Subject: Robot for scouting and spraying in our greenhouses

Hello,

We grow tall crops in long rows. Disease starts on a few leaves, and by the time our staff find it we have to spray the whole house. We want a wheeled robot with an arm that patrols between the rows, brings a camera to the leaves on both sides and sprays only what it finds. We would take 20 a year.

Rows and doors are 1 m wide in the clear, and the doors are 2 m high. At the row ends there is a 2 m strip to turn in. The robot must correct its distance from the leaves without shuffling back and forth. The floor can be 15 mm out of plane under the wheels, and ramps rise 10%. It should do 1.5 m/s in the main alley and creep at 0.3 m/s in the rows. Our tail lift takes 400 kg. The leaves that matter are 1.2 to 2 m above the floor.

The arm must carry 14 kg. Our tool heads fit the ISO 9409-1-50-7-M6 flange, and later ones will be heavier than the first. The first head sprays 0.4 l/min at 4 bar, and one filling should last 5 minutes of spraying.

People work in the same rows. The robot has to stop before it reaches them, and the arm has to feel a touch. If it dies in a row, staff must be able to push it out.

The air is humid, up to 40 °C, with dripping leaves and spray drift. It should work 4 hours and recharge within 12 hours overnight, from our 230 V, 16 A IEC 60309 sockets.

Please tell us what you propose.

Regards,
Greenhouse operations

The designer's answer:

**What the rows ask for**

The worst cases are 14 kg held outstretched, one wheel in a dip, a 10% ramp, and a stop at full speed on a wet floor. I size for a robot of about 320 kg, 334 kg with the payload, or 820 N a wheel on average.

**Moving in a 1 m path**

1. *Four mecanum wheels.* Two driven wheels with castors turn on the spot but can't move sideways to correct the distance from the leaves. Four steered wheels can, but need eight motors. Mecanum wheels need four.

2. *A swinging rear drive unit.* On a rigid chassis a 15 mm dip lifts one wheel, and a mecanum base then loses its direction. Springs would let the camera sway. So the rear unit swings ±1.5° on two 20 mm trunnions: 640 mm track × sin 1.5° = 17 mm.

3. *Wheels of 254 mm with twelve rollers.* Each roller carries the whole wheel load once a turn. The swinging rear unit takes no tilting moment, so with 14 kg held out sideways the nearer front wheel carries about 100 + 24 / 0.64 = 138 kg, or 1,400 N. With that on one end bush, 8 mm from the tab's middle, the 8 mm pin, hollowed there by the M5 thread in its end, sees 1,400 × 8 / 43 = 260 MPa. That is above the yield of soft 303 stainless, so the bar has to be cold-drawn. The pin bears in reamed holes in both 5 mm steel tabs; its end screws only retain it.

4. *Drives.* Each 1.9 N m motor turns its wheel through 79/16 × 78/16 = 24:1.
   - Torque: about 42 N m a wheel after losses, so 4 × 42 / 0.127 = 1,320 N. The ramp takes 330 N plus rolling drag.
   - Speed: 3,600 rpm / 24 gives 2.0 m/s.
   - Bearings: the wheel overhangs the outer bearing by 80 mm on a 45 mm span. With the rollers' side thrust of 330 N at the rim, that loads it with (1,400 × 125 + 330 × 127) / 45 = 4.8 kN. It is a 6305; the inner one is a 6205.
   - Axle: 1,400 N × 80 mm + 330 N × 127 mm = 154 N m, which on 25 mm diameter gives 100 MPa. Fatigue at its bearing shoulder, and at the roller pins' threads, has to be worked out.

**An arm that works between leaves**

5. *Seven axes.* A camera on a mast sees leaves only from the side. A six-axis arm reaches around them, but each tool position fixes its elbow, which may then stand in the opposite row. The seventh axis lets the elbow swing clear. Upper arm and forearm are 420 and 400 mm, and the shoulder is 1,285 mm above the floor.

6. *Three sizes of joint cartridge.* Each holds a frameless motor, strain wave gear, crossed roller bearing, brake and strain-gauged torque disc, which feels a touch. Cartridges are tested on the bench and screwed in whole. Static need with 14 kg at the flange, against rated torque (motor × ratio × 0.72):

| Axis | Needed, N m | Rated, N m |
|---|---|---|
| A1 | 24 on the ramp | 260 |
| A2 | 14 × 9.81 × 0.97 = 133, plus about 100 for the arm | 260 |
| A3, A4 | 76, plus about 25 | 140 |
| A5 | 21, plus about 2 | 90 |
| A6 | 21, plus about 2 | 34 |
| A7 | 14 with the load 100 mm off axis | 34 |

   Through the gears the brakes hold 290, 161 (A5: 101) and 40 N m: more than the load, and no more than each axis's peak.

7. *Links.* They are cast A356 with 4 mm walls. On A1, A3 and A5 the next link stands on a disc with four radial dowels. At A1's 320 N m peak each 6 mm dowel carries 320 / 0.056 / 4 = 1.4 kN along the rim. The outstretched load's tilting moment adds up to 235 / 0.112 = 2.1 kN across it, so together 2.5 kN, or 90 MPa in shear.

**Carrying the equipment**

8. *A frame of 45 mm slotted profile on a welded aluminium subframe.* A welded cabinet would keep drips out better, but every change of equipment would need new holes. Slot nuts move, and they can hold panels too. The traction packs lie between the drive units and the rack battery at the bottom of the frame, to keep weight low.

9. *The arm stands between the axles.* Until a swing stop takes over, the body stands on a triangle: the two front wheels and the rear pivot. With the load held out square to the triangle's side, 14 × 0.74 + 20 × 0.28 = 16 kg m tips the robot, and about 250 × 0.15 = 38 kg m holds it down.

10. *Two supplies.* Four 73 V, 380 Wh packs drive the wheels. A 48 V, 50 Ah battery feeds arm and electronics, so wheel current peaks don't disturb them.

11. *Liquid.* A 3 litre tank is filled from above the deck. Pump, regulator and valve stand in a splash box that drains to the floor.

**People in the row**

12. Two 270° scanners at opposite corners see all round. Their beams pass over the wheels, but not over the charger pods. With chargers 60 mm thick the pods would stand out to 333 mm from the robot's middle, past the scanners' centres at 311 mm, and hide a strip alongside. So the chargers are 38 mm thick and the pods 51 mm deep, which brings their faces to 311 mm too. Only the screw heads stand 8 mm further out: at the robot's far end their shadow reaches 311 + 8 × 1,260 / 494 = 331 mm, and the wheels stand out to 371 mm. The scanners' fields follow speed and direction: 1.2 m ahead at 2 m/s; 0.2 m ahead and 0.1 m aside at 0.3 m/s. The rollers grip only along their own axes, so with a grip of 0.3 on wet concrete the robot brakes at 0.3 × 9.81 × cos 45° = 2.1 m/s². From 2 m/s it stops in 2² / (2 × 2.1) = 0.95 m, which leaves only 0.12 s for scanner, relays and brakes. So the alley is driven at 1.5 m/s, where the stop takes 0.54 m. Down a wet 10% ramp even that grows to 1.0 m, so ramps are driven at 1 m/s, where it takes 1² / (2 × 1.1) = 0.45 m. A key switch with its own battery opens the wheel brakes for pushing.

**Leads and hoses**

13. Arm supply and bus run through the joints' centre tubes. The camera leads and spray hose hang outside in strapped loops, so a tool change doesn't open the arm.

**Making 20 a year**

- Links, foot and drive housings: sand cast, because 20 sets don't carry die tooling. They get draft or flowing walls, and 2 mm of stock on machined faces.
- Plates, shelves, brackets and wheel plates: laser cut, bent where needed. Wheel-plate pin holes are reamed after bending.
- Gear cases and covers: milled from plate, with bearing seats and dowel holes in one set-up.
- Gears: 16MnCr5, hobbed and case-hardened, with ground bores and seats.
- Cartridge housings and flanges: turned; paired seats are cut in one chucking.
- Roller tyres: polyurethane moulded over turned cores, 960 a year.
- Arm covers, splash box and tool yoke: sintered PA12, painted.
- Bought: motors, gear sets, bearings, brakes, batteries, scanners, cameras, pump, tool changer.

**Order of assembly**

1. Build the gearboxes, screw them to the drive housings, and fit lids and hatches with their boards.
2. Join both drive units with pivot and side plates; add pack tray, pods, scanners, wheels and bridge.
3. Bolt on the subframe; build posts, rails and loaded shelves; close with top rails and deck.
4. Build the arm from the foot up, plugging in A1, A2 and A4 before they are screwed down, and the other cartridges through the cover openings.
5. Fit tool, lidar, hose and leads; test every stop.

For service, the pack tray drops out with all four packs, and each drive hatch lifts and slides out under the subframe.

**Check against the brief**

The model that follows doesn't have these changes yet: closed bays, a release for the arm's brakes, a clear view for the depth camera, an adapter for your heads on the changer, and a camera seat for heavy heads. The first three hold up its release, the last two only the first heads that need them.

- 1 m path: the robot fits, 756 mm over the scanners. With the side fields it takes 956 mm, which leaves 22 mm a side before a field stops it. Whether it keeps its line that well is to be tested.
- 2 m turning strip: met. The base sweeps 1.54 m, with the arm folded inside it.
- 2 m door: met, 1.73 m with the elbow folded.
- Sideways correction: met.
- 15 mm floor: met, 17 mm. 10% ramp: met.
- 1.5 m/s: met on the level, 2.0 m/s. Creeping at 0.3 m/s: met, with the motors at 540 rpm. Ramps are driven at 1 m/s, so that it can stop.
- 400 kg: met. The budget is 280 kg, but the pieces add up to nearer 320 kg; to be weighed.
- ISO 9409-1-50-7-M6: met at the arm's flange, seven M6 on a 50 mm circle. The changer's plate has four M5 on 62 mm, so your heads need an adapter there, which isn't drawn yet.
- 14 kg: not shown yet. For a head screwed straight to the flange, with its centre 80 mm from it, A6 needs all its 34 N m and A2 244 of 260, with the arm's own weight estimated. Before release the arm must be weighed and the motors' lasting torque at 40 °C worked out. Adapter and changer take up 76 mm of those 80, so with 14 kg in the changer A6 exceeds its rating. With the head's centre 50 mm beyond the changer, its brake is at its limit too: 21 + 2 + 14 × 9.81 × 0.126 = 40 N m. Heads that heavy must be screwed straight to the flange, and the cameras then need a seat of their own.
- Leaves at 2 m: met. A wrist 0.1 m off centre at that height is 722 mm from the shoulder, inside the 820 mm reach. Leaves at 1.2 m, low over the lidar: to be tested.
- Spraying: met, 3 / 0.4 = 7.5 minutes, and the pump gives 2 l/min at 4 bar.
- Spraying only what it finds: not shown. The software that recognises disease has to be developed and tried on your crop.
- 4 hours: to be tested. It allows a mean of 600 W for arm and electronics and 380 W for driving.
- 12 hour recharge: to be tested. It takes 50 Ah / 5 A = 10 hours with arm and computer shut down, but the charger shares the converters' line, so safety controller, scanners and localisation unit stay on and draw from it. If they draw over 5 - 50 / 12 = 0.8 A, the charger must be bigger. The inlet fits your 16 A IEC 60309 sockets; the three chargers take about 3 A.
- Stopping for people: to be tested. The scanners see past the pods, whose shadow ends 40 mm inside the wheels' outer faces.
- Feeling a touch, pushing by hand: to be tested.
- Damp and 40 °C: not met. The arm's seams are sealed, but the equipment bays are open at the sides, the ends and the bottom, and drift reaches the 230 V units. Sealed panels on profile and subframe must close them all round; how the bays then stay cool has to be worked out. Laptop and mouse lie loose on the wet deck and must come off before it drives.

Other weak spots:
- The arm's brakes have no hand release, because the arm would fall. But anyone it pins must be freed: a hold-to-run button with its own battery has to open one brake at a time, while a helper bears the arm. Its wiring through the joints has to be worked out.
- Holding 14 kg outstretched all day shortens the joint bearings' life greatly; it has to be calculated for your daily hours.
- The gear cases clear the floor by only 30 mm. Please tell us how high your sills and hoses stand.
- The tool's fork stands in the lower part of the depth camera's view; one of them must move.

design.py (build123d, millimetres) builds the pieces and their assembly, and ends with product, the parts list, where each made piece names the folder of its shop programs. Its other words: bodies: what moves as one, the first standing still; joins: how the copies of a body hold; joints: a tree, each at 0 in the pose drawn; stops: copies that meet at the end of a range; couples: gears, screws, belts and cables; rolls: how it runs on the floor; cables: drawn only; order: each copy with the way it comes from, and how far; show: about six seconds of the product at work; along: threaded on before the wire is fixed; yearly: how many are made in a year; spec: the ratings, loads, sizes and flows of such a product; drives: what moves each axis; tools: tool points with their payload. Part 1 of 5:

FILE: design.py
"""Greenhouse robot: a mecanum base, an open equipment frame and a seven-axis torque-sensing arm."""
import math
from collections import defaultdict
from functools import cache, partial
from typing import NamedTuple

from build123d import *


PITCH = {2.5: 0.45, 3: 0.5, 4: 0.7, 5: 0.8, 6: 1, 8: 1.25, 10: 1.5, 16: 1.5}  # ISO metric; M16 is the glands' fine thread
CLEAR = {2.5: 2.9, 3: 3.4, 4: 4.5, 5: 5.5, 6: 6.6, 8: 9, 10: 11}  # ISO 273 medium
HEAD = {2.5: 4.5, 3: 5.5, 4: 7, 5: 8.5, 6: 10, 8: 13, 10: 16}  # ISO 4762
HEX_KEY = {2.5: 2, 3: 2.5, 4: 3, 5: 4, 6: 5, 8: 6, 10: 8}
BEARINGS = {6001: (12, 28, 8), 6205: (25, 52, 15), 6305: (25, 62, 17), 6802: (15, 24, 5), 6804: (20, 32, 7)}  # bore, outside, width
PRESS, SEAT, SLIP = 0.03, 0.01, 0.04  # on the shaft: a press fit, a k6 bearing seat, a pilot or bonded seat
HOUSED, END_FLOAT = 0.02, 0.2  # an N7 hole for a pull dowel; the room behind one of a shaft's two bearings
EASED, PINNED, SLOT_PLAY = 0.02, 0.07, 1.5  # the play of an outer ring that slides into an H7 seat; of a pilot that goes in at once with a dowel; of a dowel along its slot
CENTRED, LEAD_IN = 0.02, 0.6  # the play of a pilot that centres a gear; the chamfer at the mouth of a milled seat
FLIP = Rot(180, 0, 0)
X, Y, Z = Vector(1, 0, 0), Vector(0, 1, 0), Vector(0, 0, 1)


# ---------------------------------------------------------------- features that the pieces are built from
FEATURES = []  # what the last piece was built from, with the sizes that it is made to


def sin(degrees):
    return math.sin(math.radians(degrees))


def cos(degrees):
    return math.cos(math.radians(degrees))


def polar(radius, angle):
    return radius * cos(angle), radius * sin(angle)


def facing(point, way, x=None):
    """A place whose Z points that way: out of the face, for a hole or a screw."""
    return Plane(point, x, way).location if x else Plane(point, z_dir=way).location


def circle(pcd, count, z=0, first=0):
    return [Pos(*polar(pcd / 2, first + 360 * k / count), z) for k in range(count)]


def under(places):
    return [at * FLIP for at in places]


def moved(frame, places):
    return [frame * at for at in places]


def rod(d, z0, z1, x=0, y=0):
    return Solid.make_cylinder(d / 2, z1 - z0, Plane((x, y, z0)))


def recess(d, floor, top, fit=False):
    """A fit has its lead-in at the top."""
    return spun([(0, floor), (d / 2, floor), (d / 2, top - LEAD_IN), (d / 2 + LEAD_IN, top), (0, top)]) if fit else rod(d, floor, top)


def block(x0, x1, y0, y1, z0, z1, r=0, about=Axis.Z):
    solid = Solid.make_box(x1 - x0, y1 - y0, z1 - z0, Plane((x0, y0, z0)))
    return solid.fillet(r, solid.edges().filter_by(about)) if r else solid


def outline(*corners, r=0):
    """A flat polygon; a corner is (x, y) or (x, y, its own radius)."""
    face = Face(Wire.make_polygon([c[:2] for c in corners]))
    face = face if face.normal_at().Z > 0 else Face(Wire.make_polygon([c[:2] for c in corners[::-1]]))
    for radius in {(*c, r)[2] for c in corners} - {0}:
        spots = [Vector(c[:2]) for c in corners if (*c, r)[2] == radius]
        face = face.fillet_2d(radius, [v for v in face.vertices() if any((Vector(v) - s).length < 1e-6 for s in spots)])
    return face


def rectangle(x0, x1, y0, y1, r=0):
    return outline((x0, y0), (x1, y0), (x1, y1), (x0, y1), r=r)


def disc(d, x=0, y=0):
    return Face(Wire.make_circle(d / 2, Plane((x, y, 0))))


def pierced(face, d, spots):
    return face.cut(*(disc(d, *spot) for spot in spots)).face()


def prism(face, z0, z1, plane=Plane.XY):
    return plane.location * Solid.extrude(Pos(0, 0, z0) * face, (0, 0, z1 - z0))


def cut(*solids):
    add(list(solids), mode=Mode.SUBTRACT, clean=False)


def spun(points):
    """A solid about Z from (radius, z) points."""
    return Solid.revolve(Face(Wire.make_polygon([(r, 0, z) for r, z in points])), 360, Axis.Z)


def turned(outside, inside=(), edge=0.4):
    """Revolves a stepped piece about Z, with its outer corners chamfered. outside and inside read z, d, z, d, ... z from the bottom up; (d0, d1) is a cone."""
    def steps(row):
        return [(d / 2, z) for k in range(1, len(row), 2) for d, z in zip(row[k] if isinstance(row[k], tuple) else (row[k], row[k]), (row[k - 1], row[k + 1]))]
    corners = steps(outside) + steps(inside or (outside[0], 0, outside[-1]))[::-1]
    corners = [Vector(p) for k, p in enumerate(corners) if p != corners[k - 1]]
    profile = []
    for a, b, c in zip(corners[-1:] + corners, corners, corners[1:] + corners):
        size = min(edge, 0.3 * (b - a).length, 0.3 * (c - b).length)
        sharp = b.X > 0 and (b - a).normalized().cross((c - b).normalized()).Z > 0.9
        profile += [b + (a - b).normalized() * size, b + (c - b).normalized() * size] if sharp and size else [b]
    FEATURES.append(("turned", [(p.X, p.Y) for p in profile]))
    revolve(Face(Wire.make_polygon([(p.X, 0, p.Y) for p in profile])), Axis.Z)


def drill(places, d, depth, sink=0, flat=False, ream=False, paired=False):
    """Holes along each place's -Z, full size to that depth; sink: a 90 degree countersink of that diameter, which every reamed hole has as its lead-in; paired: made through two assembled pieces at once."""
    sink = d + LEAD_IN if ream else sink
    mouth = [(sink / 2, 0), (d / 2, (d - sink) / 2)] if sink else [(d / 2, 0)]
    cutter = spun([(0, 0), *mouth, (d / 2, -depth), (0, -depth - (0 if flat else 0.3 * d))])
    FEATURES.extend(("hole", dict(at=at, d=d, depth=depth, sink=sink, flat=flat, ream=ream, paired=paired)) for at in places)
    cut(*(at * cutter for at in places))


def pin_slot(at, other, d, depth):
    """In a lower face, a slot that points at the other locating feature: its pin only clocks the piece, so the distance between the two may scatter."""
    floor = facing(at.position + Z * depth, -Z, other.position - at.position)
    FEATURES.append(("pin slot", (floor, d + SLOT_PLAY, d, depth)))
    with BuildSketch() as slot:
        SlotOverall(d + SLOT_PLAY, d)
    cut(floor * prism(slot.face(), 0, depth))


def tap(places, m, depth, through=False):
    """Tapped holes along each place's -Z; the core hole of a blind one goes three pitches further."""
    core, depth = round(m - PITCH[m], 2), depth + 2 * PITCH[m] * through
    floor = depth + (1.5 if through else 3) * PITCH[m]
    cutter = spun([(0, 0), (m / 2, 0), (m / 2, -depth), (core / 2, -depth), (core / 2, -floor), (0, -floor - 0.3 * core)])
    FEATURES.extend(("hole", dict(at=at, d=core, depth=floor, tap=m, tap_depth=depth)) for at in places)
    cut(*(at * cutter for at in places))


def sheet(base, t, flanges=(), radius=None):
    """A plate from z = 0 to t. A flange (from, to, angle, face) folds up along the outer corner from-to, with the base on its right; its face is drawn from that corner."""
    radius, flats, bends, solids = radius or t, [], [], []
    k = 0.38 if radius <= t else 0.43
    for start, end, angle, face in flanges:
        along = Vector(end) - Vector(start)
        corner, length = Plane(start, along, Z).location, along.length
        back, allowance = (radius + t) * math.tan(math.radians(angle / 2)), math.radians(angle) * (radius + k * t)
        base, leg = base.cut(corner * rectangle(0, length, -back, 0)).face(), face.cut(rectangle(-1, length + 1, -1, back)).face()
        root = Face(Wire.make_polygon([(0, -back, 0), (length, -back, 0), (length, -back, t), (0, -back, t)]))
        solids += [corner * Solid.revolve(root, angle, Axis((0, -back, t + radius), X)), corner * Rot(angle, 0, 0) * prism(leg, 0, t)]
        flats += [corner * rectangle(0, length, -back - 0.01, allowance - back + 0.01), corner * Pos(0, allowance - 2 * back) * leg]
        bends.append(([(corner * Pos(x, allowance / 2 - back)).position for x in (0, length)], angle, radius, k))
    FEATURES.append(("sheet", dict(base=base, flats=flats, bends=bends, t=t)))
    extrude(base, t, Z)
    if solids:
        add(solids)


# ---------------------------------------------------------------- standard parts
def make_screw(standard, m, length):
    """ISO 4762 cap, ISO 7380 button or ISO 10642 countersunk screw."""
    tip, r = min(0.12 * m, 0.6), m / 2
    head = {"ISO4762": [(r, 0), (HEAD[m] / 2, 0), (HEAD[m] / 2, 0.9 * m), (0.45 * HEAD[m], m)],
            "ISO7380": [(r, 0), (rim := (0.95 if m < 6 else 0.875) * m, 0), (rim, 0.08 * m), (0.9 * rim, 0.22 * m), (0.68 * rim, 0.42 * m), (0.42 * rim, 0.55 * m)],
            "ISO10642": [(r, -0.62 * m), (1.12 * m, 0)]}[standard]
    with BuildPart() as screw:
        add(spun([(0, -length), (r - tip, -length), (r, tip - length), *head, (0, head[-1][1])]))
        with BuildSketch(Plane.XY.offset(head[-1][1])):
            RegularPolygon(HEX_KEY[m] / (2 if standard == "ISO4762" else 2.5), 6, major_radius=False)
        extrude(amount=-0.4 * m, mode=Mode.SUBTRACT)
    return screw.part


def make_nut(m, flats, height):
    with BuildPart() as nut:
        with BuildSketch():
            RegularPolygon(flats / 2, 6, major_radius=False)
            Circle(m / 2, mode=Mode.SUBTRACT)
        extrude(amount=height)
    return nut.part


def make_lock_nut(m, flats, height, collar):
    """ISO 7040, with its nylon insert on top."""
    body = make_nut(m, flats, height)
    with BuildPart() as nut:
        add([body, spun([(m / 2, height), (0.47 * flats, height), (0.4 * flats, height + collar), (m / 2, height + collar)])])
    return nut.part


def make_ring(bore, outside, width, edge=0.3):
    """A bearing ring, seal, bush, washer, pin or magnet ring that stands on z = 0. A seal's lip and a bearing's balls are left out."""
    with BuildPart() as ring:
        turned((0, outside, width), (0, bore, width), edge)
    return ring.part


def make_pull_dowel(d, length):
    """ISO 8735: the thread in its outer end is for drawing it."""
    with BuildPart() as dowel:
        turned((0, d, length), (0, 0, length - d, d - 2, length), 0.4)
    return dowel.part


def make_spacer(m, length):
    """A hexagon spacer, tapped at the top, with a stud below z = 0."""
    with BuildPart() as spacer:
        with BuildSketch():
            RegularPolygon(HEAD[m] / 2 - 0.25, 6, major_radius=False)
        extrude(amount=length)
        add(rod(m, -2 * m, 0))
        cut(rod(m, length - 7, length))
    return spacer.part


def female(m, places, depth, pitch=None):
    """The tapped holes of a bought unit."""
    return [{"male": False, "d": m, "pitch": pitch or PITCH[m], "from": list(at.position), "to": list((at * Pos(0, 0, -depth)).position)} for at in places]


def male(m, z0, z1, pitch=None):
    return [{"male": True, "d": m, "pitch": pitch or PITCH[m], "from": [0, 0, z0], "to": [0, 0, z1]}]


def tapped(m, places, depth):
    cut(*(at * rod(m, -depth, 0) for at in places))


def case_screws(places, d):
    """The sunk heads of a bought unit's own screws."""
    cutter = spun([(0, -1.8), (d / 5, -1.8), (d / 5, -0.3), (0.4 * d, -0.6), (d / 2, -1.2), (d / 2, -2), (d / 2 + 0.8, -2), (d / 2 + 0.8, 0), (0, 0)])
    cut(*(at * cutter for at in places))


# ---------------------------------------------------------------- the parts list, and how the copies go together
PIECES, MAKERS, PLACES, BODIES = {}, {}, defaultdict(list), defaultdict(list, frame=[])
JOINS, JOINTS, STOPS, COUPLES, DRIVES, ORDER, CABLES = [], [], [], [], [], [], []
SCREW_NAMES = {"ISO4762": "Cap screw", "ISO7380": "Button screw", "ISO10642": "Countersunk screw"}


def made(name, maker, material, finish):
    PIECES[name], MAKERS[name] = {"folder": name.lower().replace(" ", "_"), "material": material, "finish": finish}, maker


def bought(name, maker, sold_as, finish, **facts):
    PIECES[name], MAKERS[name] = {"bought": sold_as, "finish": finish, **facts}, maker


def put(piece, place, body):
    PLACES[piece].append(place)
    BODIES[body].append(name := f"{piece}-{len(PLACES[piece])}")
    return name


def way_of(frame, way=Z):
    return [round(v, 6) for v in (frame * Pos(way)).position - frame.position]


def hinge(name, on, moves, frame, **more):
    JOINTS.append({"name": name, "type": "hinge", "on": on, "moves": moves, "at": list(frame.position), "axis": way_of(frame), **more})


def cable(d, finish, *runs):
    """A run is (body, frame, points); a point is (x, y, z), or (x, y, z, direction) where the cable doesn't just head for the next one."""
    points = [(body, (frame * Pos(p[:3])).position, p[3:] and Vector(way_of(frame, Vector(p[3])))) for body, frame, *row in runs for p in row]
    toward = lambda a, b: (points[b][1] - points[a][1]).normalized() if 0 <= a and b < len(points) else Vector()
    CABLES.append({"d": d, "finish": finish, "through": [[body, list(at), list((way or toward(k - 1, k) + toward(k, k + 1)).normalized())] for k, (body, at, way) in enumerate(points)]})


class Bench:
    """A row of assembly steps, in its own frame. With a name it is a group that is built aside."""

    def __init__(self, frame=Location(), body="frame", name=None):
        self.frame, self.body, self.name, self.steps = frame, body, name, [] if name else ORDER

    def step(self, names, way, travel, *onward):
        """way and travel lead from the place outward; onward gives further straight moves."""
        move = {"path": [way_of(self.frame, v) for v in (way * travel, *onward)]} if onward else {"from": way_of(self.frame, way), "travel": travel}
        self.steps.append({"put": list(names), **move})

    def fit(self, piece, places=Location(), way=Z, travel=60, body=None, join=None):
        """Puts copies of a piece; join is (the copy that holds them, how)."""
        names = [put(piece, self.frame * at, body or self.body) for at in (places if isinstance(places, list) else [places])]
        self.step(names, way, travel)
        JOINS.extend([name, *join] for name in names if join)
        return names if isinstance(places, list) else names[0]

    def unit(self, parts, way=Z, travel=60):
        """Puts the parts (piece, place, body) of one bought unit together."""
        self.step(names := [put(piece, self.frame * at, body or self.body) for piece, at, body in parts], way, travel)
        return names

    def screws(self, m, length, places, standard="ISO4762", sunk=2):
        """Cap screws are class 12.9 and the others stainless; all go in with threadlocker, which also seals the holes that are tapped through."""
        piece = f"{SCREW_NAMES[standard]} M{m}x{length}"
        bought(piece, partial(make_screw, standard, m, length), f"{standard} M{m}x{length}", "zinc steel" if standard == "ISO4762" else "stainless steel")
        by_way = defaultdict(list)
        for at in places:
            by_way[tuple(way_of(at))].append(at)
        return [name for way, some in by_way.items() for name in self.fit(piece, some, Vector(way), length + sunk)]

    def dowels(self, d, length, places, holder, way=Z, body=None):
        bought(piece := f"Dowel {d}x{length}", partial(make_ring, 0, d, length), f"ISO2338 {d}x{length}", "steel")
        return self.fit(piece, places, way, length + 2, body, (holder, "press"))

    def bearing(self, number, at, way, housing, shaft, shaft_body, outer_body=None):
        """It is pressed onto its shaft, and its outer ring slides into an H7 seat; with a housing, retaining compound holds it there, and it locates the shaft."""
        bore, outside, width = BEARINGS[number]
        between = bore + (outside - bore) * 0.32
        bought(inner := f"Bearing {number} inner ring", partial(make_ring, bore, between, width), f"BEARING {number}", "steel")
        bought(outer := f"Bearing {number} outer ring", partial(make_ring, between + 0.3, outside, width), f"BEARING {number}", "steel")
        JOINS.extend([ring, seat, how] for ring, seat, how in zip(self.unit([(inner, at, shaft_body), (outer, at, outer_body)], way, 70 if housing else 110), (shaft, housing), ("press", "glue")) if seat)

    def take(self, group, way=Z, travel=150, *onward):
        """Puts a group that was built aside."""
        ORDER.append({"group": group.name, "steps": group.steps})
        self.step(["@" + group.name], way, travel, *onward)


def copies(piece):
    shape = MAKERS[piece]()
    return [at * shape for at in PLACES[piece]]


ALUMINIUM, HARD_ALUMINIUM, SHEET_ALUMINIUM, CAST_ALUMINIUM = "aluminium 6061-T6", "aluminium 7075-T6", "aluminium 5052-H32", "aluminium A356"
ALLOY_STEEL, BEARING_STEEL, STAINLESS = "alloy steel 42CrMo4", "bearing steel 100Cr6", "stainless steel 303"
SILVER, ORANGE, BLACK, DARK, PALE = "#dcdde0 paint", "#f5821f paint", "#1b1c1e paint", "#45484b paint", "#e4e4df paint"


# ---------------------------------------------------------------- arm: axes and skins
ARM_AT = (-195, 0, 925)
FOOT_H, LINK1, LINK2, LINK3, LINK4, LINK5, LINK6, LINK7 = 157.5, 202.5, 204.5, 215.5, 184.5, 215.5, 81, 71
POSE = (-26, -27.5, 2.5, 111.5, -82, -95.5, 50)
SEAM, STOCK, WALL = 0.5, 2, 4  # half the gap between two links, machining stock, cast wall
TAPE = (2, 1, 0.7)  # the foam tape under covers and plug plate: width, free and squeezed thickness
SEAM_RING = (3, 1.5)  # the ring that seals a seam to IP54: width and free thickness
WRIST_SIDE = 45.5  # from the wrist's centre to the A6 seam

# A link flows from the circle of its pitch joint (about Y) to the circle of its roll joint (about Z).
# Each row is a section: y and z of its inner end, y and z of its outer end, half its width, and how egg-shaped it is.
SKINS = {
    1: [(2, 76, 2, -76, 76, 0), (2.5, 78, -28, -75.5, 76, 0), (3.5, 80, -60, -69, 75.5, 0), (5, 82, -89, -51, 75, 0.02), (8, 85, -107, -22, 74, 0.05), (12, 88, -113, 16, 72, 0.1),
        (19, 93, -112, 56, 69, 0.15), (31, 102, -106, 93, 68, 0.18), (50, 118, -98, 125, 72, 0.14), (70, 143, -90, 152, 79, 0.06), (81, 174, -86, 178, 83, 0.01), (84, 204, -84, 204, 84, 0)],
    2: [(2, 76, 2, -76, 76, 0), (2.5, 78, -29, -75.5, 76, 0), (3.5, 80, -62, -69, 75.5, 0), (5, 82, -93, -51, 75, 0.02), (8, 85, -113, -22, 73, 0.05), (12, 88, -119, 16, 70, 0.1),
        (19, 93, -115, 56, 66, 0.15), (30, 102, -105, 94, 62, 0.16), (45, 119, -92, 127, 62, 0.1), (58, 145, -80, 155, 65, 0.04), (65.5, 176, -72, 181, 67.5, 0.01), (68, 206, -68, 206, 68, 0)],
    3: [(2, 68, 2, -68, 68, 0), (2.5, 70, -26, -67.5, 68, 0), (3.5, 72, -55, -62, 67.5, 0), (5, 74, -82, -47, 67, 0.02), (7, 77, -100, -20, 66, 0.06), (10, 81, -106, 16, 63, 0.12),
        (16, 87, -104, 55, 59, 0.18), (26, 98, -97, 93, 56, 0.2), (41, 118, -87, 128, 58, 0.14), (57, 148, -77, 160, 64, 0.05), (66, 184, -70, 190, 67.5, 0.01), (68, 217, -68, 217, 68, 0)],
    4: [(2, 68, 2, -68, 68, 0), (2.5, 70, -28, -67.5, 68, 0), (3.5, 72, -59, -62, 67.5, 0), (5, 74, -89, -46, 67, 0.02), (8, 76.5, -109, -20, 66, 0.05), (12, 79.5, -116, 15, 63, 0.1),
        (19, 84, -113, 52, 60, 0.14), (31, 92, -104, 86, 58, 0.14), (47, 107, -93, 115, 61, 0.08), (60, 130, -81, 140, 65, 0.03), (66.5, 158, -72, 164, 67.5, 0), (68, 186, -68, 186, 68, 0)],
    5: [(-43.5, 52, -43.5, -52, 52, 0), (-43.3, 55, -58, -52, 52, 0), (-43, 59, -75, -49.5, 52, 0), (-42.5, 65, -87, -31, 52, 0), (-41, 74, -91, 3, 50, 0.05), (-37, 87, -90, 42, 46, 0.14),
        (-26, 106, -87, 84, 44, 0.16), (-1, 126, -82, 120, 47, 0.14), (33, 143, -76, 150, 57, 0.06), (58, 165, -71, 175, 64.5, 0.02), (66.5, 192, -68.5, 197, 67.5, 0), (68, 217, -68, 217, 68, 0)],
    6: [(47.5, 52, 47.5, -52, 52, 0), (47.8, 54, 25, -58, 56, 0), (48.2, 56, -6, -63, 60, 0.04), (48.7, 58, -42, -60, 63, 0.08), (49.3, 60.5, -73, -42, 64, 0.1), (50, 63, -89, -10, 64, 0.1),
        (50.6, 66, -87, 22, 62, 0.08), (51.2, 70, -75, 48, 58, 0.05), (51.7, 75.5, -61, 68, 54.5, 0.02), (52, 82.5, -52, 82.5, 52, 0)],
}
COVERS = {2: (66, 11), 4: (57, 12), 5: (77, 2), 6: (29, 19)}  # the cover's seam: how far from the link's middle plane it crosses the pitch axis, and its slant


def sections(rows, wall=0):
    """The points of a link's sections, 24 each, with one more section between two rows; with a wall, those of the room inside."""
    ends = [[2 * a - b for a, b in zip(rows[0], rows[1])], *rows, [2 * a - b for a, b in zip(rows[-1], rows[-2])]]
    halfway = [[(9 * (b + c) - a - d) / 16 for a, b, c, d in zip(*ends[k:k + 4])] for k in range(len(rows) - 1)]
    grid = []
    for iy, iz, oy, oz, half, egg in [*(row for pair in zip(rows, halfway) for row in pair), rows[-1]]:
        middle, across = Vector(0, iy + oy, iz + oz) / 2, Vector(0, iy - oy, iz - oz) / 2
        grid.append([middle + across * cos(a) + Vector(half * sin(a) * (1 - egg * cos(a)), 0, 0) for a in range(0, 360, 15)])
    room = []
    for i, ring in enumerate(grid):
        middle, before, after = (ring[0] + ring[12]) / 2, grid[max(i - 1, 0)], grid[min(i + 1, len(grid) - 1)]
        share = min(i, len(grid) - 1 - i, 3) / 3
        normals = [(ring[(k + 1) % 24] - ring[k - 1]).cross(after[k] - before[k]).normalized() for k in range(24)]
        side = math.copysign(1, normals[12].dot(middle - ring[12]))
        room.append([p + (n * side * share + (middle - p).normalized() * (1 - share)).normalized() * wall for p, n in zip(ring, normals)])
    return room


@cache
def skin(link, wall=0):
    """A link as one smooth solid, with machining stock at both seams; with a wall, the room inside it."""
    def outline(ring):
        ring, way = ring + ring[:1], lambda k: (ring[(k + 1) % 24] - ring[(k - 1) % 24]) * (math.radians(15) / sin(15) / 2)
        return Wire([Edge.make_spline(ring[k:k + 9], [way(k), way(k + 8)], parameters=list(range(9)), scale=False) for k in (0, 8, 16)])
    return Solid.make_loft([outline(ring) for ring in sections(SKINS[link], wall)])


def cover_plane(link):
    """The seam of a link's cover: its normal points out of the link."""
    out, slant = COVERS[link]
    return Plane((0, -out, 0), (1, 0, 0), (0, -cos(slant), -sin(slant)))


FRAMES = [Pos(ARM_AT) * Rot(0, 0, 90)]
for rise, turn in zip((FOOT_H, LINK1, LINK2, LINK3, LINK4, LINK5, LINK6), ((0, 0, 1), (0, 1, 0), (0, 0, 1), (0, -1, 0), (0, 0, 1), (0, 1, 0), (0, 0, 1))):
    FRAMES.append(FRAMES[-1] * Pos(0, 0, rise) * Rot(*(way * POSE[len(FRAMES) - 1] for way in turn)))
LINK_AT = {1: FRAMES[1] * Pos(0, 0, LINK1) * Rot(180, 0, 0), 2: FRAMES[2], 3: FRAMES[3] * Pos(0, 0, LINK3) * Rot(0, 180, 0), 4: FRAMES[4] * Rot(0, 0, 180),
           5: FRAMES[5] * Pos(0, 0, LINK5) * Rot(0, 180, 0), 6: FRAMES[6] * Rot(0, 0, 180)}


# ---------------------------------------------------------------- arm: the joint cartridges, all
# A cartridge stands on z = 0, the face that is screwed to its link: motor, brake and board lie below, gear and output above.
class Size(NamedTuple):
    name: str
    od: float  # of flange, torque disc and gear housing
    pcd: float  # of the through screws
    m: int
    count: int
    wall: float  # the motor housing's flange
    disc: float  # the torque disc
    gear: tuple  # catalogue size, outside, cup, length, circular spline's width, its screw circle, screw, screw length
    hub: tuple  # the flexspline's boss, its screw circle, screw, screw length
    gear_screws: int
    race: float  # bore of the crossed roller bearing, whose section is 8 x 8
    shoulder: float  # the output flange under that bearing
    clamp: float  # top of the outer pressure ring
    link: tuple  # screw circle of the output, screw, screw length, the link's wall, pilot
    stator: tuple  # outside, bore, length
    rotor: tuple  # bore, length
    barrel: float
    bearing: int
    tube: float
    brake: tuple  # outside, length
    board: tuple  # outside, screw circle, screw, spacer

    disc_top = property(lambda j: j.wall + j.disc)
    rim = property(lambda j: j.wall + SPIGOT)  # where the torque disc's rim lies on the motor housing
    rim_top = property(lambda j: j.disc_top + SPIGOT)
    gear_top = property(lambda j: j.disc_top + j.gear[3])
    race_z = property(lambda j: j.gear_top + j.shoulder)
    parting = property(lambda j: j.race_z + 7)  # where the pressure rings meet the housing and the flange
    out = property(lambda j: j.clamp + j.m + 1)
    seal_z = property(lambda j: j.gear_top + LIP)  # of the seal on the motor shaft's nose
    chamber = property(lambda j: max(j.gear[1] + 2, j.race + 10))
    journal = property(lambda j: BEARINGS[j.bearing][0])
    rear = property(lambda j: -j.stator[2] - 5)
    rear_bearing = property(lambda j: j.rear - SHIELD + LIP)
    rotor_z = property(lambda j: -3 - (j.stator[2] + j.rotor[1]) / 2)
    board_z = property(lambda j: j.rear - SHIELD - EAR - j.board[3])
    tail = property(lambda j: j.board_z - BOARD - READ_GAP - TRACK)
    lead_r = property(lambda j: (j.barrel + j.stator[0]) / 4)
    phase_r = property(lambda j: j.board[0] / 2 - 4)


LARGE = Size("Large", 134, 125, 5, 10, 7, 6, (32, 110, 81, 30, 12, 93, 4, 20), (52, 40, 5, 12), 8, 100, 4, 61, (76, 6, 30, 8, 30), (85, 58, 37), (36, 27), 97, 6804, 13, (60, 16), (74, 66, 3, 18))
MEDIUM = Size("Medium", 114, 105, 4, 10, 7, 5, (25, 85, 63, 24, 10, 74, 3, 16), (44, 35, 4, 10), 8, 80, 4, 52, (56, 5, 25, 7, 30), (70, 46, 29), (30, 19), 82, 6804, 13, (54, 14), (74, 66, 3, 18))
SMALL = Size("Small", 90, 83, 3, 8, 5, 4, (17, 60, 43, 17, 7, 54, 3, 12), (34, 27.5, 3, 8), 6, 60, 3, 41, (41, 4, 20, 5, 24), (50, 31, 16), (22, 8), 60, 6802, 9, (39, 10), (54, 46, 2.5, 12))
SHIELD, LIP, EAR, SHIM, BOSS, BOARD = 4, 1.5, 2, 0.2, 3, 1.6
SPIGOT, NECK, MEMBRANE = 2, 4, 1  # the pilots on both faces of the torque disc; the boss round the centre tube; the torque disc's grease wall
READ_GAP, TRACK, TRACK_OD, READ_R = 1.3, 2, 30, 11.25  # coded rings: gap to the board, thickness, outside; where a sensor lies between their two tracks
NIP, CABLE_BUSH, TAIL_BUSH = 0.03, 6, (6, 2.5)  # the pressure rings are turned so much tighter than the measured bearing; length of the output's bush; shank and flare of the tail's
SOCKETS = {"supply in": 40, "supply on": 92, "motor": 148, "bus on": 182, "brake": 212, "gauges": 270, "button": 300, "bus in": 340}  # their angles on a board, whose Y is the cartridge's -Y
SOCKET_R, SOCKET_PEG, PLUG_END, PLUG_AXIS = 22.5, 1.73, 37, 4  # the arm's power sockets lie flat: middle, peg beyond it, radius and height of the mated plug's end
WRIST_SOCKET_R, WRIST_PLUG_H = 20.5, 17.6  # the wrist's stand upright: middle and mated height
INNER_SOCKET, INNER_PLUG_H = 3.7, 6.3  # those of brake and gauges stand on the motor's side: how far inside the edge, and mated height
LINK_SCREWS, PIN, PIN_OUT, PHASE_HOLE, LEAD_HOLE = 8, 3, 4, 4, 3  # PIN_OUT: how far the cartridge's pin stands in the link
COUPLINGS = {LARGE: (112, 13, 6, 35, 20), MEDIUM: (88, 11, 5, 30, 16)}  # outside, thickness, radial screw and dowel, length of the axial and of the radial screws
RADIAL_WALL, RADIAL_DOWEL, MILLED = 7, 16, 0.12  # MILLED: the play in a seat that is too wide for the boring head


def through_holes(j, z):
    """The screws that hold the cartridge in its link, and the two that keep it shut."""
    places = circle(j.pcd, j.count, z, 180 / j.count)
    return [at for k, at in enumerate(places) if k % (j.count // 2)], places[::j.count // 2]


def stack_pin(j, z):
    """It clocks motor housing, torque disc and gear housing, and the cartridge in its link."""
    return circle(j.pcd, 1, z)


def output_holes(j, z):
    """The link's screws, the two that keep the inner pressure ring on, and the pin that clocks the link."""
    return circle(j.link[0], LINK_SCREWS, z, 180 / LINK_SCREWS), circle(j.link[0], 2, z, 90), circle(j.link[0], 1, z)


def shield_holes(j, z):
    return under(circle((j.barrel + j.stator[0]) / 2, 3, z, 30))


def board_holes(j, z):
    return under(circle(j.board[1], 3, z))


def lead_hole(j, z):
    """The gauges' lead runs in the barrel's wall; it is threaded bare from the rear, and soldered to the gauges before the disc goes on."""
    return circle(2 * j.lead_r, 1, z, -SOCKETS["gauges"])


def make_motor_housing(j):
    _, outside, width = BEARINGS[j.bearing]
    free, shut = through_holes(j, j.rim)
    with BuildPart() as housing:
        turned((j.rear, j.barrel - SLIP, 0, j.od, j.rim), (j.rear, j.stator[0] + SLIP, -3, j.stator[0] - 4, -LIP, outside + EASED, width - LIP, outside - 4, j.wall - 0.5, j.chamber, j.rim))
        drill(free, CLEAR[j.m], j.rim + 1)
        tap(shut, j.m, j.rim, through=True)
        drill(stack_pin(j, j.rim), PIN, j.rim + 1, ream=True)
        drill(lead_hole(j, j.wall - 0.5) + under(lead_hole(j, j.rear)), LEAD_HOLE, (j.wall - j.rear) / 2 + 0.5)
        tap(shield_holes(j, j.rear), j.board[2], 7)
    return housing.part


def make_end_shield(j):
    _, outside, width = BEARINGS[j.bearing]
    back, m = j.rear - SHIELD, j.board[2]
    with BuildPart() as shield:
        turned((back, j.barrel - 0.5, j.rear, j.stator[0], j.rear + LIP, outside + 5, j.rear_bearing + width), (back, outside - 4, j.rear_bearing - END_FLOAT, outside + EASED, j.rear_bearing + width))
        drill(shield_holes(j, back), CLEAR[m], SHIELD + 1)
        tap(board_holes(j, back), m, SHIELD + LIP, through=True)
        drill(under(circle(2 * j.phase_r - 2, 1, back, -SOCKETS["motor"])), PHASE_HOLE, SHIELD + LIP + 1)
        drill(under(lead_hole(j, back)), LEAD_HOLE, SHIELD + 1, sink=LEAD_HOLE + 1)
    return shield.part


def make_motor_shaft(j):
    d, (seat, length), width = j.journal, j.rotor, BEARINGS[j.bearing][2]
    tail, nose = j.board_z + READ_GAP, j.seal_z + 3.5
    with BuildPart() as shaft:
        turned((tail, j.tube + 3 - SLIP, tail + TRACK, d - 1 + PRESS, j.rear - SHIELD, d + SEAT, j.rear_bearing + width, d + 2.5, j.rotor_z, seat - SLIP, j.rotor_z + length,
                seat + 4, j.rotor_z + length + 2, d + 2.5, -LIP, d + SEAT, j.gear_top - j.gear[4], d - 1 + PRESS, j.gear_top - 1, d - 2, nose), (tail, j.tube + 1, nose), 0.3)
    return shaft.part


def make_centre_tube(j):
    with BuildPart() as tube:
        turned((j.tail, j.tube - 1 - SLIP, j.tail + TRACK, j.tube, j.seal_z + 4.2, j.tube - 1 + PRESS, j.parting + NECK), (j.tail, j.tube - 3, j.parting + NECK), 0.2)
    return tube.part


def make_tail_bush(tube):
    """Its flare keeps the cable off the turning end of the centre tube, which lies on z = 0."""
    (shank, flare), throat, seat = TAIL_BUSH, tube / 2 - 2.2, tube / 2 - 1.48
    with BuildPart() as bush:
        with BuildSketch(Plane.XZ):
            with BuildLine():
                Polyline((throat + flare, -flare), (throat + flare + 0.5, -flare), (throat + flare + 0.5, 0), (seat, 0), (seat, shank), (throat + 0.3, shank), (throat, shank - 2), (throat, 0))
                TangentArc((throat, 0), (throat + flare, -flare), tangent=(0, -1))
            make_face()
        revolve(axis=Axis.Z)
    return bush.part


def gauge_pockets(j):
    """Four pockets leave the spokes that carry the strain gauges."""
    near, far, spoke = j.hub[0] / 2 + 1, j.chamber / 2 - 2, j.od / 22
    corners = [(math.sqrt(near ** 2 - spoke ** 2), spoke), (math.sqrt(far ** 2 - spoke ** 2), spoke), polar(far, 30), polar(far, 45)]
    half = [(near * math.sqrt(2) - spoke, spoke), *corners[1:]]
    return [Rot(0, 0, 45 + 90 * k) * outline(*half, *((y, x) for x, y in half[-2::-1]), r=2.2) for k in range(4)]


def make_torque_disc(j):
    with BuildPart() as sensor:
        turned((j.wall, j.chamber - CENTRED, j.rim, j.od, j.rim_top), (j.wall, j.journal + 6, j.disc_top, j.chamber + 4, j.rim_top), 0.3)
        cut(*(prism(pocket, j.wall, j.disc_top - MEMBRANE) for pocket in gauge_pockets(j)))
        drill(sum(through_holes(j, j.rim_top), []), CLEAR[j.m], j.disc + 1)
        drill(under(stack_pin(j, j.rim)), PIN, j.disc + 1, ream=True)
        tap(circle(j.hub[1], j.gear_screws, j.disc_top), j.hub[2], j.disc, through=True)
    return sensor.part


def make_clamp_plate(j):
    boss, pcd, m, _ = j.hub
    with BuildPart() as plate:
        turned((0, boss, m - 1.5), (0, j.journal + 1, m - 1.5), 0.1)
        drill(circle(pcd, j.gear_screws, m - 1.5), CLEAR[m], m)
    return plate.part


def make_gear_housing(j):
    with BuildPart() as housing:
        turned((j.disc_top + 0.3, j.chamber + 4 - CENTRED, j.rim_top, j.od, j.parting), (j.disc_top + 0.3, j.chamber, j.race_z, j.race + 16, j.parting))
        drill(sum(through_holes(j, j.parting), []), CLEAR[j.m], j.parting - j.disc_top + 1)
        drill(under(stack_pin(j, j.rim_top)), PIN, 8, ream=True)
    return housing.part


def make_output_flange(j):
    _, outside, cup, _, _, pcd, m, _ = j.gear
    free, shut, pin = output_holes(j, j.parting)
    thick, foot = j.parting - j.gear_top, (outside, j.race_z - 1) if outside > j.race + 5 else ()
    with BuildPart() as flange:
        turned((j.gear_top, *foot, j.race + 5, j.race_z, j.race + SEAT, j.parting, j.tube + 5, j.parting + NECK),
               (j.gear_top, cup + 5, j.seal_z, j.journal + 4, j.seal_z + 3, j.journal, j.seal_z + 4.2, j.tube - 1, j.parting + NECK))
        tap(circle(pcd, j.gear_screws, j.parting), m, thick, through=True)
        tap(free, j.link[1], thick - LIP, through=True)
        tap(shut, 3, thick - LIP, through=True)
        drill(pin, PIN + 1, thick, ream=True)
    return flange.part


def make_outer_ring(j):
    with BuildPart() as ring:
        turned((j.parting, j.od, j.clamp), (j.parting, j.race + 16 + SLIP, j.parting + 1 - NIP, j.race + 11, j.clamp), 0.3)
        drill(sum(through_holes(j, j.clamp), []), CLEAR[j.m], j.clamp - j.parting + 1)
    return ring.part


def make_inner_ring(j):
    free, shut, pin = output_holes(j, j.out)
    depth = j.out - j.parting + 1
    with BuildPart() as ring:
        turned((j.parting, j.race - SLIP, j.parting + 1 - NIP, j.race + 5, j.out, j.link[4] - PINNED, j.out + 2), (j.parting, j.tube + 6, j.parting + NECK + 0.2, j.tube + 2, j.out + 2), 0.3)
        drill(free, CLEAR[j.link[1]], depth)
        drill(shut, CLEAR[3], depth, sink=7)
        drill(pin, PIN + 1, depth, ream=True)
    return ring.part


def radial_holes(j, radius):
    """Four screws, and four dowels between them."""
    places = [facing((*polar(radius, a), j.out + COUPLINGS[j][1] / 2), (*polar(1, a), 0)) for a in range(0, 360, 45)]
    return places[1::2], places[::2]


def make_coupling(j):
    """On a roll joint the next link stands on this disc; the radial dowels, tight in both, carry torque and tilting moment without play.
    The dowel holes are match-reamed: the disc is seated in its link on the bench and clamped by the radial screws, one reamer goes through both, and the two stay a numbered pair."""
    outside, thick, m, _, length = COUPLINGS[j]
    free, _, pin = output_holes(j, j.out + thick)
    screws, dowels = radial_holes(j, outside / 2)
    with BuildPart() as coupling:
        turned((j.out, outside - (MILLED if j is LARGE else SLIP), j.out + thick), (j.out, j.link[4], j.out + thick), 0.8)
        drill(free, CLEAR[j.link[1]], thick + 1)
        drill(under(output_holes(j, j.out)[2]), PIN + 1, 6, ream=True)
        tap(screws, m, length - RADIAL_WALL + 1)
        drill(dowels, m - HOUSED, RADIAL_DOWEL - RADIAL_WALL + 1, ream=True, paired=True)
    return coupling.part


def socket_pegs(j):
    return [] if j is SMALL else [polar(SOCKET_R + SOCKET_PEG, SOCKETS[name]) for name in ("supply in", "supply on")]


def make_joint_board(j):
    outside, pcd, m, _ = j.board
    face = pierced(pierced(disc(outside), j.tube + 2, [(0, 0)]), m + 0.2, [polar(pcd / 2, a) for a in (0, 120, 240)])
    with BuildPart() as board:
        extrude(pierced(face, 3, socket_pegs(j)) if socket_pegs(j) else face, BOARD)
    return board.part


def make_flexspline(j):
    """Round and without its teeth."""
    boss, pcd, m, _ = j.hub
    cup, foot = j.gear[2], j.disc_top + SHIM
    with BuildPart() as spline:
        turned((foot - 1, j.journal + 6 - CENTRED, foot, boss, foot + BOSS - 1, cup, j.gear_top - 0.5), (foot - 1, j.journal + 2, foot + BOSS, cup - 1.2, j.gear_top - 0.5), 0.1)
        drill(circle(pcd, j.gear_screws, foot + BOSS), CLEAR[m], BOSS, flat=True)
    return spline.part


def make_circular_spline(j):
    (_, outside, cup, _, width, pcd, m, _), face = j.gear, j.gear_top - SHIM
    with BuildPart() as spline:
        turned((face - width, outside, face, cup + 5 - CENTRED, j.gear_top + 1), (face - width, cup + 0.4, j.gear_top + 1), 0.3)
        drill(circle(pcd, j.gear_screws, face), CLEAR[m], width + 1)
    return spline.part


def make_shim(bore, outside, pcd, m, count):
    """It raises the friction under a spline from 0.15 to 0.5, so that the screws hold the peak torque without slipping."""
    with BuildPart() as shim:
        extrude(pierced(pierced(disc(outside), bore, [(0, 0)]), CLEAR[m], [polar(pcd / 2, 360 * k / count) for k in range(count)]), SHIM)
    return shim.part


def make_brake(j):
    """The magnet body with its armature; it hangs from z = 0 on three ears."""
    (outside, length), (_, pcd, m, _) = j.brake, j.board
    with BuildPart() as brake:
        turned((-length, outside, 0), (-length, j.journal + 4.4, 0))
        add([Rot(0, 0, a) * block(outside / 2 - 2, pcd / 2 + 4, -4.5, 4.5, -EAR, 0, 1.5) for a in (0, 120, 240)])
        drill(circle(pcd, 3), CLEAR[m], EAR, flat=True)
    return brake.part


CATALOGUE = {  # motor; grams of stator, rotor, wave generator. With 72% left after the gear they give the axes' rated and peak torque, and at full speed they need 41 V at most.
    LARGE: ("85x23 48 V 2300 rpm, 2.3 Nm 13.5 A, peak 2.8 Nm 16 A", 480, 110, 250), MEDIUM: ("70x18 48 V 2700 rpm, 1.25 Nm 9 A, peak 1.55 Nm 11 A", 270, 70, 115),
    SMALL: ("50x08 48 V 3700 rpm, 0.3 Nm 5 A, peak 0.35 Nm 6 A", 70, 18, 42)}
# Through the gear each brake gives 290, 161 (A5: 101) or 40 N m: more than the load's weight asks, and no more than the axis's peak.
BRAKES = {LARGE: ("Shoulder brake", "1.8 Nm 8 W", 260), MEDIUM: ("Arm brake", "1 Nm 6 W", 185), SMALL: ("Wrist brake", "0.25 Nm 3 W", 65)}


def joint_pieces(j, ratio):
    """Enters the pieces of one size of cartridge in the parts list, and gives their names."""
    n, family, d = j.name, "Wrist" if j is SMALL else "Arm", j.journal
    motor, stator_g, rotor_g, generator_g = CATALOGUE[j]
    brake, brake_rating, brake_g = BRAKES[j]
    for name, maker, material, finish in (
            ("motor housing", make_motor_housing, ALUMINIUM, "aluminium"), ("end shield", make_end_shield, ALUMINIUM, "aluminium"), ("motor shaft", make_motor_shaft, ALLOY_STEEL, "steel"),
            ("centre tube", make_centre_tube, STAINLESS, "stainless steel"), ("torque disc", make_torque_disc, HARD_ALUMINIUM, "aluminium"), ("clamp plate", make_clamp_plate, ALLOY_STEEL, "steel"),
            ("gear housing", make_gear_housing, ALUMINIUM, "aluminium"), ("output flange", make_output_flange, HARD_ALUMINIUM, "aluminium"),
            ("outer ring", make_outer_ring, ALUMINIUM, "aluminium"), ("inner ring", make_inner_ring, HARD_ALUMINIUM, "aluminium")):
        made(f"{n} {name}", partial(maker, j), material, finish)
    made(f"{family} joint board", partial(make_joint_board, j), "FR4", "green")
    bought(f"{n} stator", partial(make_ring, j.stator[1], j.stator[0], j.stator[2]), f"frameless brushless motor {motor}", "copper", grams=stator_g)
    bought(f"{n} rotor", partial(make_ring, j.rotor[0], j.stator[1] - 1, j.rotor[1]), f"frameless brushless motor {motor}", "blackened steel", grams=rotor_g)
    gear, gear_set = f"Gear {j.gear[0]} {ratio}", f"strain wave gear set size {j.gear[0]}, {ratio}:1, high torque, with cup and hub made to order"
    bought(f"{gear} flexspline", partial(make_flexspline, j), gear_set, "steel", material=ALLOY_STEEL)
    bought(f"{gear} circular spline", partial(make_circular_spline, j), gear_set, "steel", material=ALLOY_STEEL)
    bought(f"{gear} wave generator", partial(make_ring, d - 1, j.gear[2] - 1.6, j.gear[4] - 1), gear_set, "steel", grams=generator_g)
    race = f"crossed roller bearing RA{j.race}08, {j.race}x{j.race + 16}x8"
    bought(f"{n} inner race", partial(make_ring, j.race, j.race + 7.8, 8), race, "steel", material=BEARING_STEEL)
    bought(f"{n} outer race", partial(make_ring, j.race + 8.2, j.race + 16, 8), race, "steel", material=BEARING_STEEL)
    bought(f"{n} output seal", partial(make_ring, j.race + 5, j.race + 11, 3), f"rotary shaft seal NBR {j.race + 5}x{j.race + 11}x3, made to order", "black rubber", material="rubber NBR", grams=5)
    for name, sizes in (("friction shim", (d + 6.2, *j.hub[:3])), ("spline shim", (j.gear[2] + 5.2, j.gear[1], *j.gear[5:7]))):
        bought(f"{n} {name}", partial(make_shim, *sizes, j.gear_screws), f"diamond-coated friction shim {sizes[1]}x{SHIM}", "blackened steel", material="spring steel")
    bought(f"{family} cable bush", partial(make_ring, j.tube - 4, j.tube + 2 - SLIP, CABLE_BUSH, 0.9), f"nylon cable bush {j.tube - 4}x{j.tube + 2}x{CABLE_BUSH}", "white plastic", material="PA6")
    bought(f"{family} tail bush", partial(make_tail_bush, j.tube), f"flared nylon cable bush for a {j.tube - 3} mm bore", "white plastic", material="PA6")
    bought(f"{family} nose seal", partial(make_ring, d - 2, d + 4, 3), f"rotary shaft seal NBR {d - 2}x{d + 4}x3", "black rubber", material="rubber NBR", grams=1)
    bought(f"{n} strain gauge", partial(block, -3, 3, -2, 2, -0.3, 0), "foil strain gauge pair 350 ohm", "copper", material="PET")
    bought(f"{family} shaft seal", partial(make_ring, d, d + 6, 3), f"rotary shaft seal NBR {d}x{d + 6}x3", "black rubber", material="rubber NBR", grams=1)
    bought(brake, partial(make_brake, j), f"spring-applied brake 24 V {brake_rating}", "blackened steel", grams=brake_g)
    bought(f"{brake} hub", partial(make_ring, d - 1, d + 4, j.brake[1]), f"spring-applied brake 24 V {brake_rating}", "steel", material="steel C45")
    # The rings' poles are 1.28 wide, so their field falls to a tenth in each millimetre: the ring on the board's far face gives a sensor 0.1% of what its own does.
    for name, seat in (("motor", j.tube + 3), ("output", j.tube - 1)):
        bought(f"{family} {name} encoder ring", partial(make_ring, seat, TRACK_OD, TRACK), f"absolute nonius encoder ring, 32 and 31 pole pairs on a steel back, {seat}x{TRACK_OD}x{TRACK}", "blackened steel", grams=6)
    m, length = j.board[2:]
    bought(f"{family} board spacer", partial(make_spacer, m, length), f"hexagon spacer M{m}x{length} male-female", "brass", material="brass C360", threads=male(m, 0, -2 * m) + female(m, [Pos(0, 0, length)], 7))
    return n, family, gear, brake


def cartridge(axis, j, ratio, frame, turned_frame, on, moves):
    """Builds one joint aside. Its output side stands in turned_frame, which has turned with the joint."""
    n, family, gear, brake = joint_pieces(j, ratio)
    rotor_body, m = f"{axis} rotor", j.board[2]
    shaft_group = Bench(frame, rotor_body, f"{axis} shaft")
    shaft = shaft_group.fit(f"{n} motor shaft")
    rotor = shaft_group.fit(f"{n} rotor", Pos(0, 0, j.rotor_z), -Z, 70, join=(shaft, "glue"))
    shaft_group.bearing(j.bearing, Pos(0, 0, j.rear_bearing), -Z, None, shaft, rotor_body, on)

    sensor_group = Bench(frame, on, f"{axis} torque sensor")
    sensor = sensor_group.fit(f"{n} torque disc")
    sensor_group.fit(f"{n} strain gauge", [Rot(0, 0, a) * Pos((j.hub[0] + j.chamber) / 4, 0, j.wall) for a in (45, 135, 225, 315)], -Z, 5, join=(sensor, "glue"))
    sensor_group.fit(f"{family} shaft seal", Pos(0, 0, j.wall), -Z, 10, join=(sensor, "press"))
    sensor_group.fit(f"{n} friction shim", Pos(0, 0, j.disc_top))
    flexspline = sensor_group.fit(f"{gear} flexspline")
    sensor_group.fit(f"{n} clamp plate", Pos(0, 0, j.disc_top + SHIM + BOSS))
    sensor_group.screws(j.hub[2], j.hub[3], circle(j.hub[1], j.gear_screws, j.disc_top + SHIM + BOSS + j.hub[2] - 1.5))

    output = Bench(turned_frame, moves, f"{axis} output")
    flange = output.fit(f"{n} output flange")
    output.fit(f"{family} nose seal", Pos(0, 0, j.seal_z), -Z, 10, join=(flange, "press"))
    tube = output.fit(f"{n} centre tube", way=-Z, travel=30, join=(flange, "press"))
    output.fit(f"{n} spline shim", Pos(0, 0, j.gear_top - SHIM), -Z, 140)
    circular = output.fit(f"{gear} circular spline", way=-Z, travel=140)
    output.screws(j.gear[6], j.gear[7], under(circle(j.gear[5], j.gear_screws, j.gear_top - SHIM - j.gear[4])))
    output.unit([(f"{n} inner race", Pos(0, 0, j.race_z), None), (f"{n} outer race", Pos(0, 0, j.race_z), on)])
    output.dowels(PIN + 1, 20 + 4 * (j is LARGE) - 2 * (j is SMALL), output_holes(j, j.parting - 6)[2], flange)
    cap = output.fit(f"{n} inner ring")
    output.fit(f"{family} cable bush", Pos(0, 0, j.out + 2 - CABLE_BUSH), travel=15, join=(cap, "glue"))
    output.screws(3, 16 + 4 * (j is LARGE), output_holes(j, j.out - 0.14)[1], "ISO10642")

    ring_group = Bench(frame, on, f"{axis} sealed ring")
    ring = ring_group.fit(f"{n} outer ring")
    ring_group.fit(f"{n} output seal", Pos(0, 0, j.clamp - 3), join=(ring, "press"))

    joint = Bench(frame, on, f"{axis} cartridge")
    housing = joint.fit(f"{n} motor housing")
    joint.bearing(j.bearing, Pos(0, 0, -LIP), -Z, housing, shaft, rotor_body)
    stator = joint.fit(f"{n} stator", Pos(0, 0, -3 - j.stator[2]), -Z, join=(housing, "glue"))
    joint.take(shaft_group, -Z, 110)
    joint.fit(f"{n} end shield", way=-Z, travel=50)
    joint.screws(m, 10, shield_holes(j, j.rear - SHIELD))
    back = j.rear - SHIELD
    hub = joint.unit([(brake, Pos(0, 0, back), None), (f"{brake} hub", Pos(0, 0, back - j.brake[1]), rotor_body)], -Z)[1]
    JOINS.append([hub, shaft, "press"])
    joint.fit(f"{family} board spacer", board_holes(j, back - EAR), -Z, 20)
    joint.fit(f"{family} motor encoder ring", Pos(0, 0, j.board_z + READ_GAP), -Z, 20, rotor_body, (shaft, "glue"))
    joint.dowels(PIN, 24 - 4 * (j is SMALL), stack_pin(j, -PIN_OUT), housing)
    joint.take(sensor_group, Z, 50)
    generator = joint.fit(f"{gear} wave generator", Pos(0, 0, j.gear_top - j.gear[4]), body=rotor_body, join=(shaft, "press"))
    joint.fit(f"{n} gear housing")
    joint.take(output, Z, 140)
    joint.take(ring_group, Z, 30)
    joint.screws(j.m, int(j.clamp) // 10 * 10, through_holes(j, j.clamp)[1])
    joint.fit(f"{family} joint board", Pos(0, 0, j.board_z) * FLIP, -Z, 20)
    joint.screws(m, 6, board_holes(j, j.board_z - BOARD))
    joint.fit(f"{family} output encoder ring", Pos(0, 0, j.tail), -Z, 20, moves, (tube, "glue"))
    joint.fit(f"{family} tail bush", Pos(0, 0, j.tail), -Z, 10, moves, (tube, "press"))
    hinge(rotor_body, on, rotor_body, frame)
    return joint, [stator, rotor], [generator, flexspline if axis == "A6" else circular]


# ---------------------------------------------------------------- arm: links, covers and foot
class Drive(NamedTuple):
    size: Size
    ratio: int
    sunk: float  # from the seam down to the cartridge's mounting face
    limit: float
    speed: float
    rated: float
    peak: float

    reach = property(lambda d: d.size.out - d.sunk)  # how far the output stands in the next link


AXES = {1: Drive(LARGE, 160, 40, 170, 85, 260, 320), 2: Drive(LARGE, 160, 20, 120, 85, 260, 320), 3: Drive(MEDIUM, 160, 22, 170, 100, 140, 176), 4: Drive(MEDIUM, 160, 20, 120, 75, 140, 176),
        5: Drive(MEDIUM, 100, 18, 170, 130, 90, 110), 6: Drive(SMALL, 160, 22, 120, 135, 34, 40), 7: Drive(SMALL, 160, -15, 175, 135, 34, 40)}
PITCH_SEAM = {1: 0, 2: 0, 3: 0, 4: 0, 5: -WRIST_SIDE, 6: WRIST_SIDE}  # its y in the link

ROLL_SEAM = {1: LINK1, 2: LINK2, 3: LINK3, 4: LINK4, 5: LINK5, 6: LINK6}  # its z
SEAM_R = {1: 84, 2: 76, 3: 68, 4: 68, 5: 68, 6: 52, 7: 52}  # the skin's radius at each axis's seam
SWEPT = {1: 78, 2: 78, 3: 70, 4: 70, 5: 68, 6: 64}  # the radius that is milled free for the neighbour's head
HOLDS = {1: {"pitch": 2}, 2: {"roll": 3}, 3: {"pitch": 4}, 4: {"roll": 5}, 5: {}, 6: {"pitch": 6, "roll": 7}}  # the cartridge that sits in that end
RIDES = {1: {"roll": 1}, 2: {"pitch": 2}, 3: {"roll": 3}, 4: {"pitch": 4}, 5: {"roll": 5, "pitch": 6}, 6: {}}  # the output that drives that end
COVER_SCREWS = {2: [(-53, -25), (53, -25), (0, 112)], 4: [(-47, -23), (47, -23), (0, 98)], 5: [(-27, -26), (27, -26), (0, 100)], 6: [(-42, -29), (42, -29), (0, 66)]}
COVER_SEAT, LUG, LUG_DEPTH, RUN_GAP, RIM = 3, 12, 13, 3, 4  # under a cover screw's head; the lug that it goes into; round a cartridge; behind a coupling
FOOT_R, FOOT_TOP_R, FOOT_FLANGE, FOOT_PCD, FOOT_PINS, FOOT_BORE = 110, 84, 16, 184, 190, 140
PLUG_BOX, PLUG_FACE, PLUG_WINDOW, PLUG_SCREWS = (108, 146), -128, (72, 104, 80), (86, 120)  # width and top; x; width, height, middle; screw pitches
FLANGE_OD, FLANGE_FACE, FLANGE_PILOT, FLANGE_PCD = 104, 63, 31.5, 50  # ISO 9409-1-50-7-M6
FLANGE_GROOVE, PORT_D, PORT_Z, PORT_ANGLE = (FLANGE_OD - 1.6, 19, 22), 6, 44, -40  # the ring's diameter, from and to; the spare port beside the button
NECK_PAD = (3, 25, 49)  # behind the wrist's seam, where it cuts into the neck: the wall that stays, half the pad's width, and where it begins
BUTTON_Z, BUTTON_ANGLE, BUTTON_WAY = 38, 348.75, (42, 63.3)  # its lead runs between the screws to a cross hole: radius and height
CROSS_HOLE, CROSS_PLUG = 2.8, (44.6, 2.2)  # a plug is bonded into the cross hole's mouth: the radius at which it begins, and its length


def end_frame(link, end):
    """On the seam, with Z pointing out of the link."""
    return Pos(0, 0, ROLL_SEAM[link]) if end == "roll" else facing((0, PITCH_SEAM[link], 0), Y, X)


def holder_frame(link, end):
    return end_frame(link, end) * Pos(0, 0, -AXES[HOLDS[link][end]].sunk)


def rider_frame(link, end):
    return end_frame(link, end) * FLIP * Pos(0, 0, -AXES[RIDES[link][end]].sunk)


def shelf(j):
    return 2 * j.m + 2 + (j is SMALL)


def cover_holes(link, z=0):
    return [cover_plane(link).location * Pos(x, y, z) for x, y in COVER_SCREWS[link]]


def cover_lugs(link, z0, z1):
    """Each reaches from its screw out into the wall."""
    return [at * Rot(0, 0, math.degrees(math.atan2(y, x))) * block(-LUG / 2, 45, -LUG / 2, LUG / 2, z0, z1, LUG / 2 - 0.5) for at, (x, y) in zip(cover_holes(link), COVER_SCREWS[link])]


def link_webs(link):
    """The shelves and lugs that are cast inside a link, with their stock."""
    webs = cover_lugs(link, -LUG_DEPTH, 10) if link in COVERS else []
    if link == 6:
        wall, half, low = NECK_PAD
        webs.append(block(-half, half, WRIST_SIDE - SEAM - wall, SWEPT[link], low, LINK6))
    for end, axis in HOLDS[link].items():
        j = AXES[axis].size
        web = rod(j.od + (60 if end == "roll" or link == 6 else 22), -shelf(j) - 11 * (axis == 7), STOCK)
        webs.append(holder_frame(link, end) * (web & block(-99, 99, -j.od / 2, 99, -99, 99) if axis == 6 else web))
    for end, axis in RIDES[link].items():
        j = AXES[axis].size
        webs.append(rider_frame(link, end) * (rod(j.od + 70, j.out - STOCK, j.out + COUPLINGS[j][1] + RIM) if end == "roll" else rod(j.od + 22, j.out - STOCK, j.out + j.link[3] + STOCK)))
    return webs


def link_bores(link):
    """What is milled out of the casting: (frame, diameter, floor, top, whether it is a fit); the cutter comes down the frame's Z."""
    bores = [(end_frame(link, "pitch"), 2 * SWEPT[link], -SEAM, 40, False)]
    for end, axis in HOLDS[link].items():
        at, j, sunk = holder_frame(link, end), AXES[axis].size, AXES[axis].sunk
        bores += [(at, j.od + RUN_GAP, 0, max(sunk, 0) + 3, False), (at, j.barrel, -shelf(j) - 1 - 11 * (axis == 7), 0, True)]
    for end, axis in RIDES[link].items():
        j, reach = AXES[axis].size, AXES[axis].reach
        at = end_frame(link, end) * Pos(0, 0, -reach)
        bores.append((at, j.od + RUN_GAP, 0, reach + 3, False))
        if end == "roll":
            outside, thick = COUPLINGS[j][:2]
            bores += [(at, outside, -thick, 0, True), (at, outside - 12, -thick - RIM - 1, -thick, False)]
        else:
            bores += [(at, j.link[4], -j.link[3] - STOCK - 1, 0, True), (at * Pos(0, 0, -j.link[3]) * FLIP, j.link[0] + HEAD[j.link[1]] + 4, 0, STOCK + 1, False)]
    return bores


def wrist_neck(stock):
    """Link 6 reaches into the flange housing."""
    return rod(SMALL.od + 2 * stock, LINK6 - 2, LINK6 - AXES[7].sunk + stock)


def cover_opening(link, height):
    """Where the seam runs flat through the wall, the opening has a rim 3 mm high."""
    seam = cover_plane(link)
    rim = max(skin(link, WALL).split(seam.offset(-3), Keep.BOTTOM).faces().filter_by(seam), key=lambda f: f.area)
    return Solid.extrude(Pos(seam.z_dir * 0.2) * rim, seam.z_dir * (height + 2.8))


def mounting_holes(frame, j, slope=0):
    tap(moved(frame, through_holes(j, 0)[0]), j.m, shelf(j) + slope, through=True)
    drill(moved(frame, stack_pin(j, 0)), PIN, PIN_OUT + 1, ream=True)


def make_link(link):
    with BuildPart() as casting:
        add(skin(link))
        split(bisect_by=Plane.XY.offset(ROLL_SEAM[link] - SEAM), keep=Keep.BOTTOM)
        if link in COVERS:
            split(bisect_by=cover_plane(link), keep=Keep.BOTTOM)
        if link == 6:
            add(wrist_neck(0))
        cut(*skin(link, WALL).cut(*link_webs(link)).solids())
        if link == 5:
            cut(*cover_opening(link, 1).cut(*link_webs(link)).solids())
        for at, *sizes in link_bores(link):
            cut(at * recess(*sizes))
        for end, axis in HOLDS[link].items():
            mounting_holes(holder_frame(link, end), AXES[axis].size)
        for end, axis in RIDES[link].items():
            at, j = rider_frame(link, end), AXES[axis].size
            if end == "roll":  # radial screws and dowels, sunk in the skin
                outside, _, m, _, _ = COUPLINGS[j]
                screws, dowels = radial_holes(j, outside / 2 + RADIAL_WALL)
                drill(moved(at, sum(radial_holes(j, j.od / 2 + 30), [])), HEAD[m] + 0.5, j.od / 2 + 30 - outside / 2 - RADIAL_WALL, flat=True)
                drill(moved(at, screws), CLEAR[m], RADIAL_WALL + 1)
                drill(moved(at, dowels), m - HOUSED, RADIAL_WALL + 1, ream=True, paired=True)  # match-reamed with the coupling in place
            else:
                free, _, pin = output_holes(j, j.out)
                drill(moved(at, under(free)), CLEAR[j.link[1]], j.link[3] + 0.5)
                drill(moved(at, under(pin)), PIN + 1, j.link[3] + 1, ream=True)
        if link in COVERS:
            tap(cover_holes(link), 4, LUG_DEPTH if link == 5 else 8, through=link == 5)
    return casting.part


def make_cover(link):
    """It stands on three pads, which set the squeeze of the foam tape under its rim."""
    seam, rim = cover_plane(link), 1 * (link == 5)  # on the forearm a rim 1 mm high in place of a feather edge
    lift, shell = Pos(seam.z_dir * (TAPE[2] + rim)), skin(link).split(seam, Keep.TOP).cut(*skin(link, WALL).cut(*cover_lugs(link, -10, 24)).solids())
    with BuildPart() as cover:
        add(lift * shell)
        if rim:
            add(Solid.extrude(lift * max(shell.faces().filter_by(seam), key=lambda f: f.area), -seam.z_dir * rim))
        add([at * rod(8, 0, TAPE[2] + 0.5) for at in cover_holes(link)])
        cut(*(at * spun([(0, -1), (CLEAR[4] / 2, -1), (CLEAR[4] / 2, COVER_SEAT), (4.2, COVER_SEAT), (4.2, 60), (0, 60)]) for at in cover_holes(link)))
    return cover.part
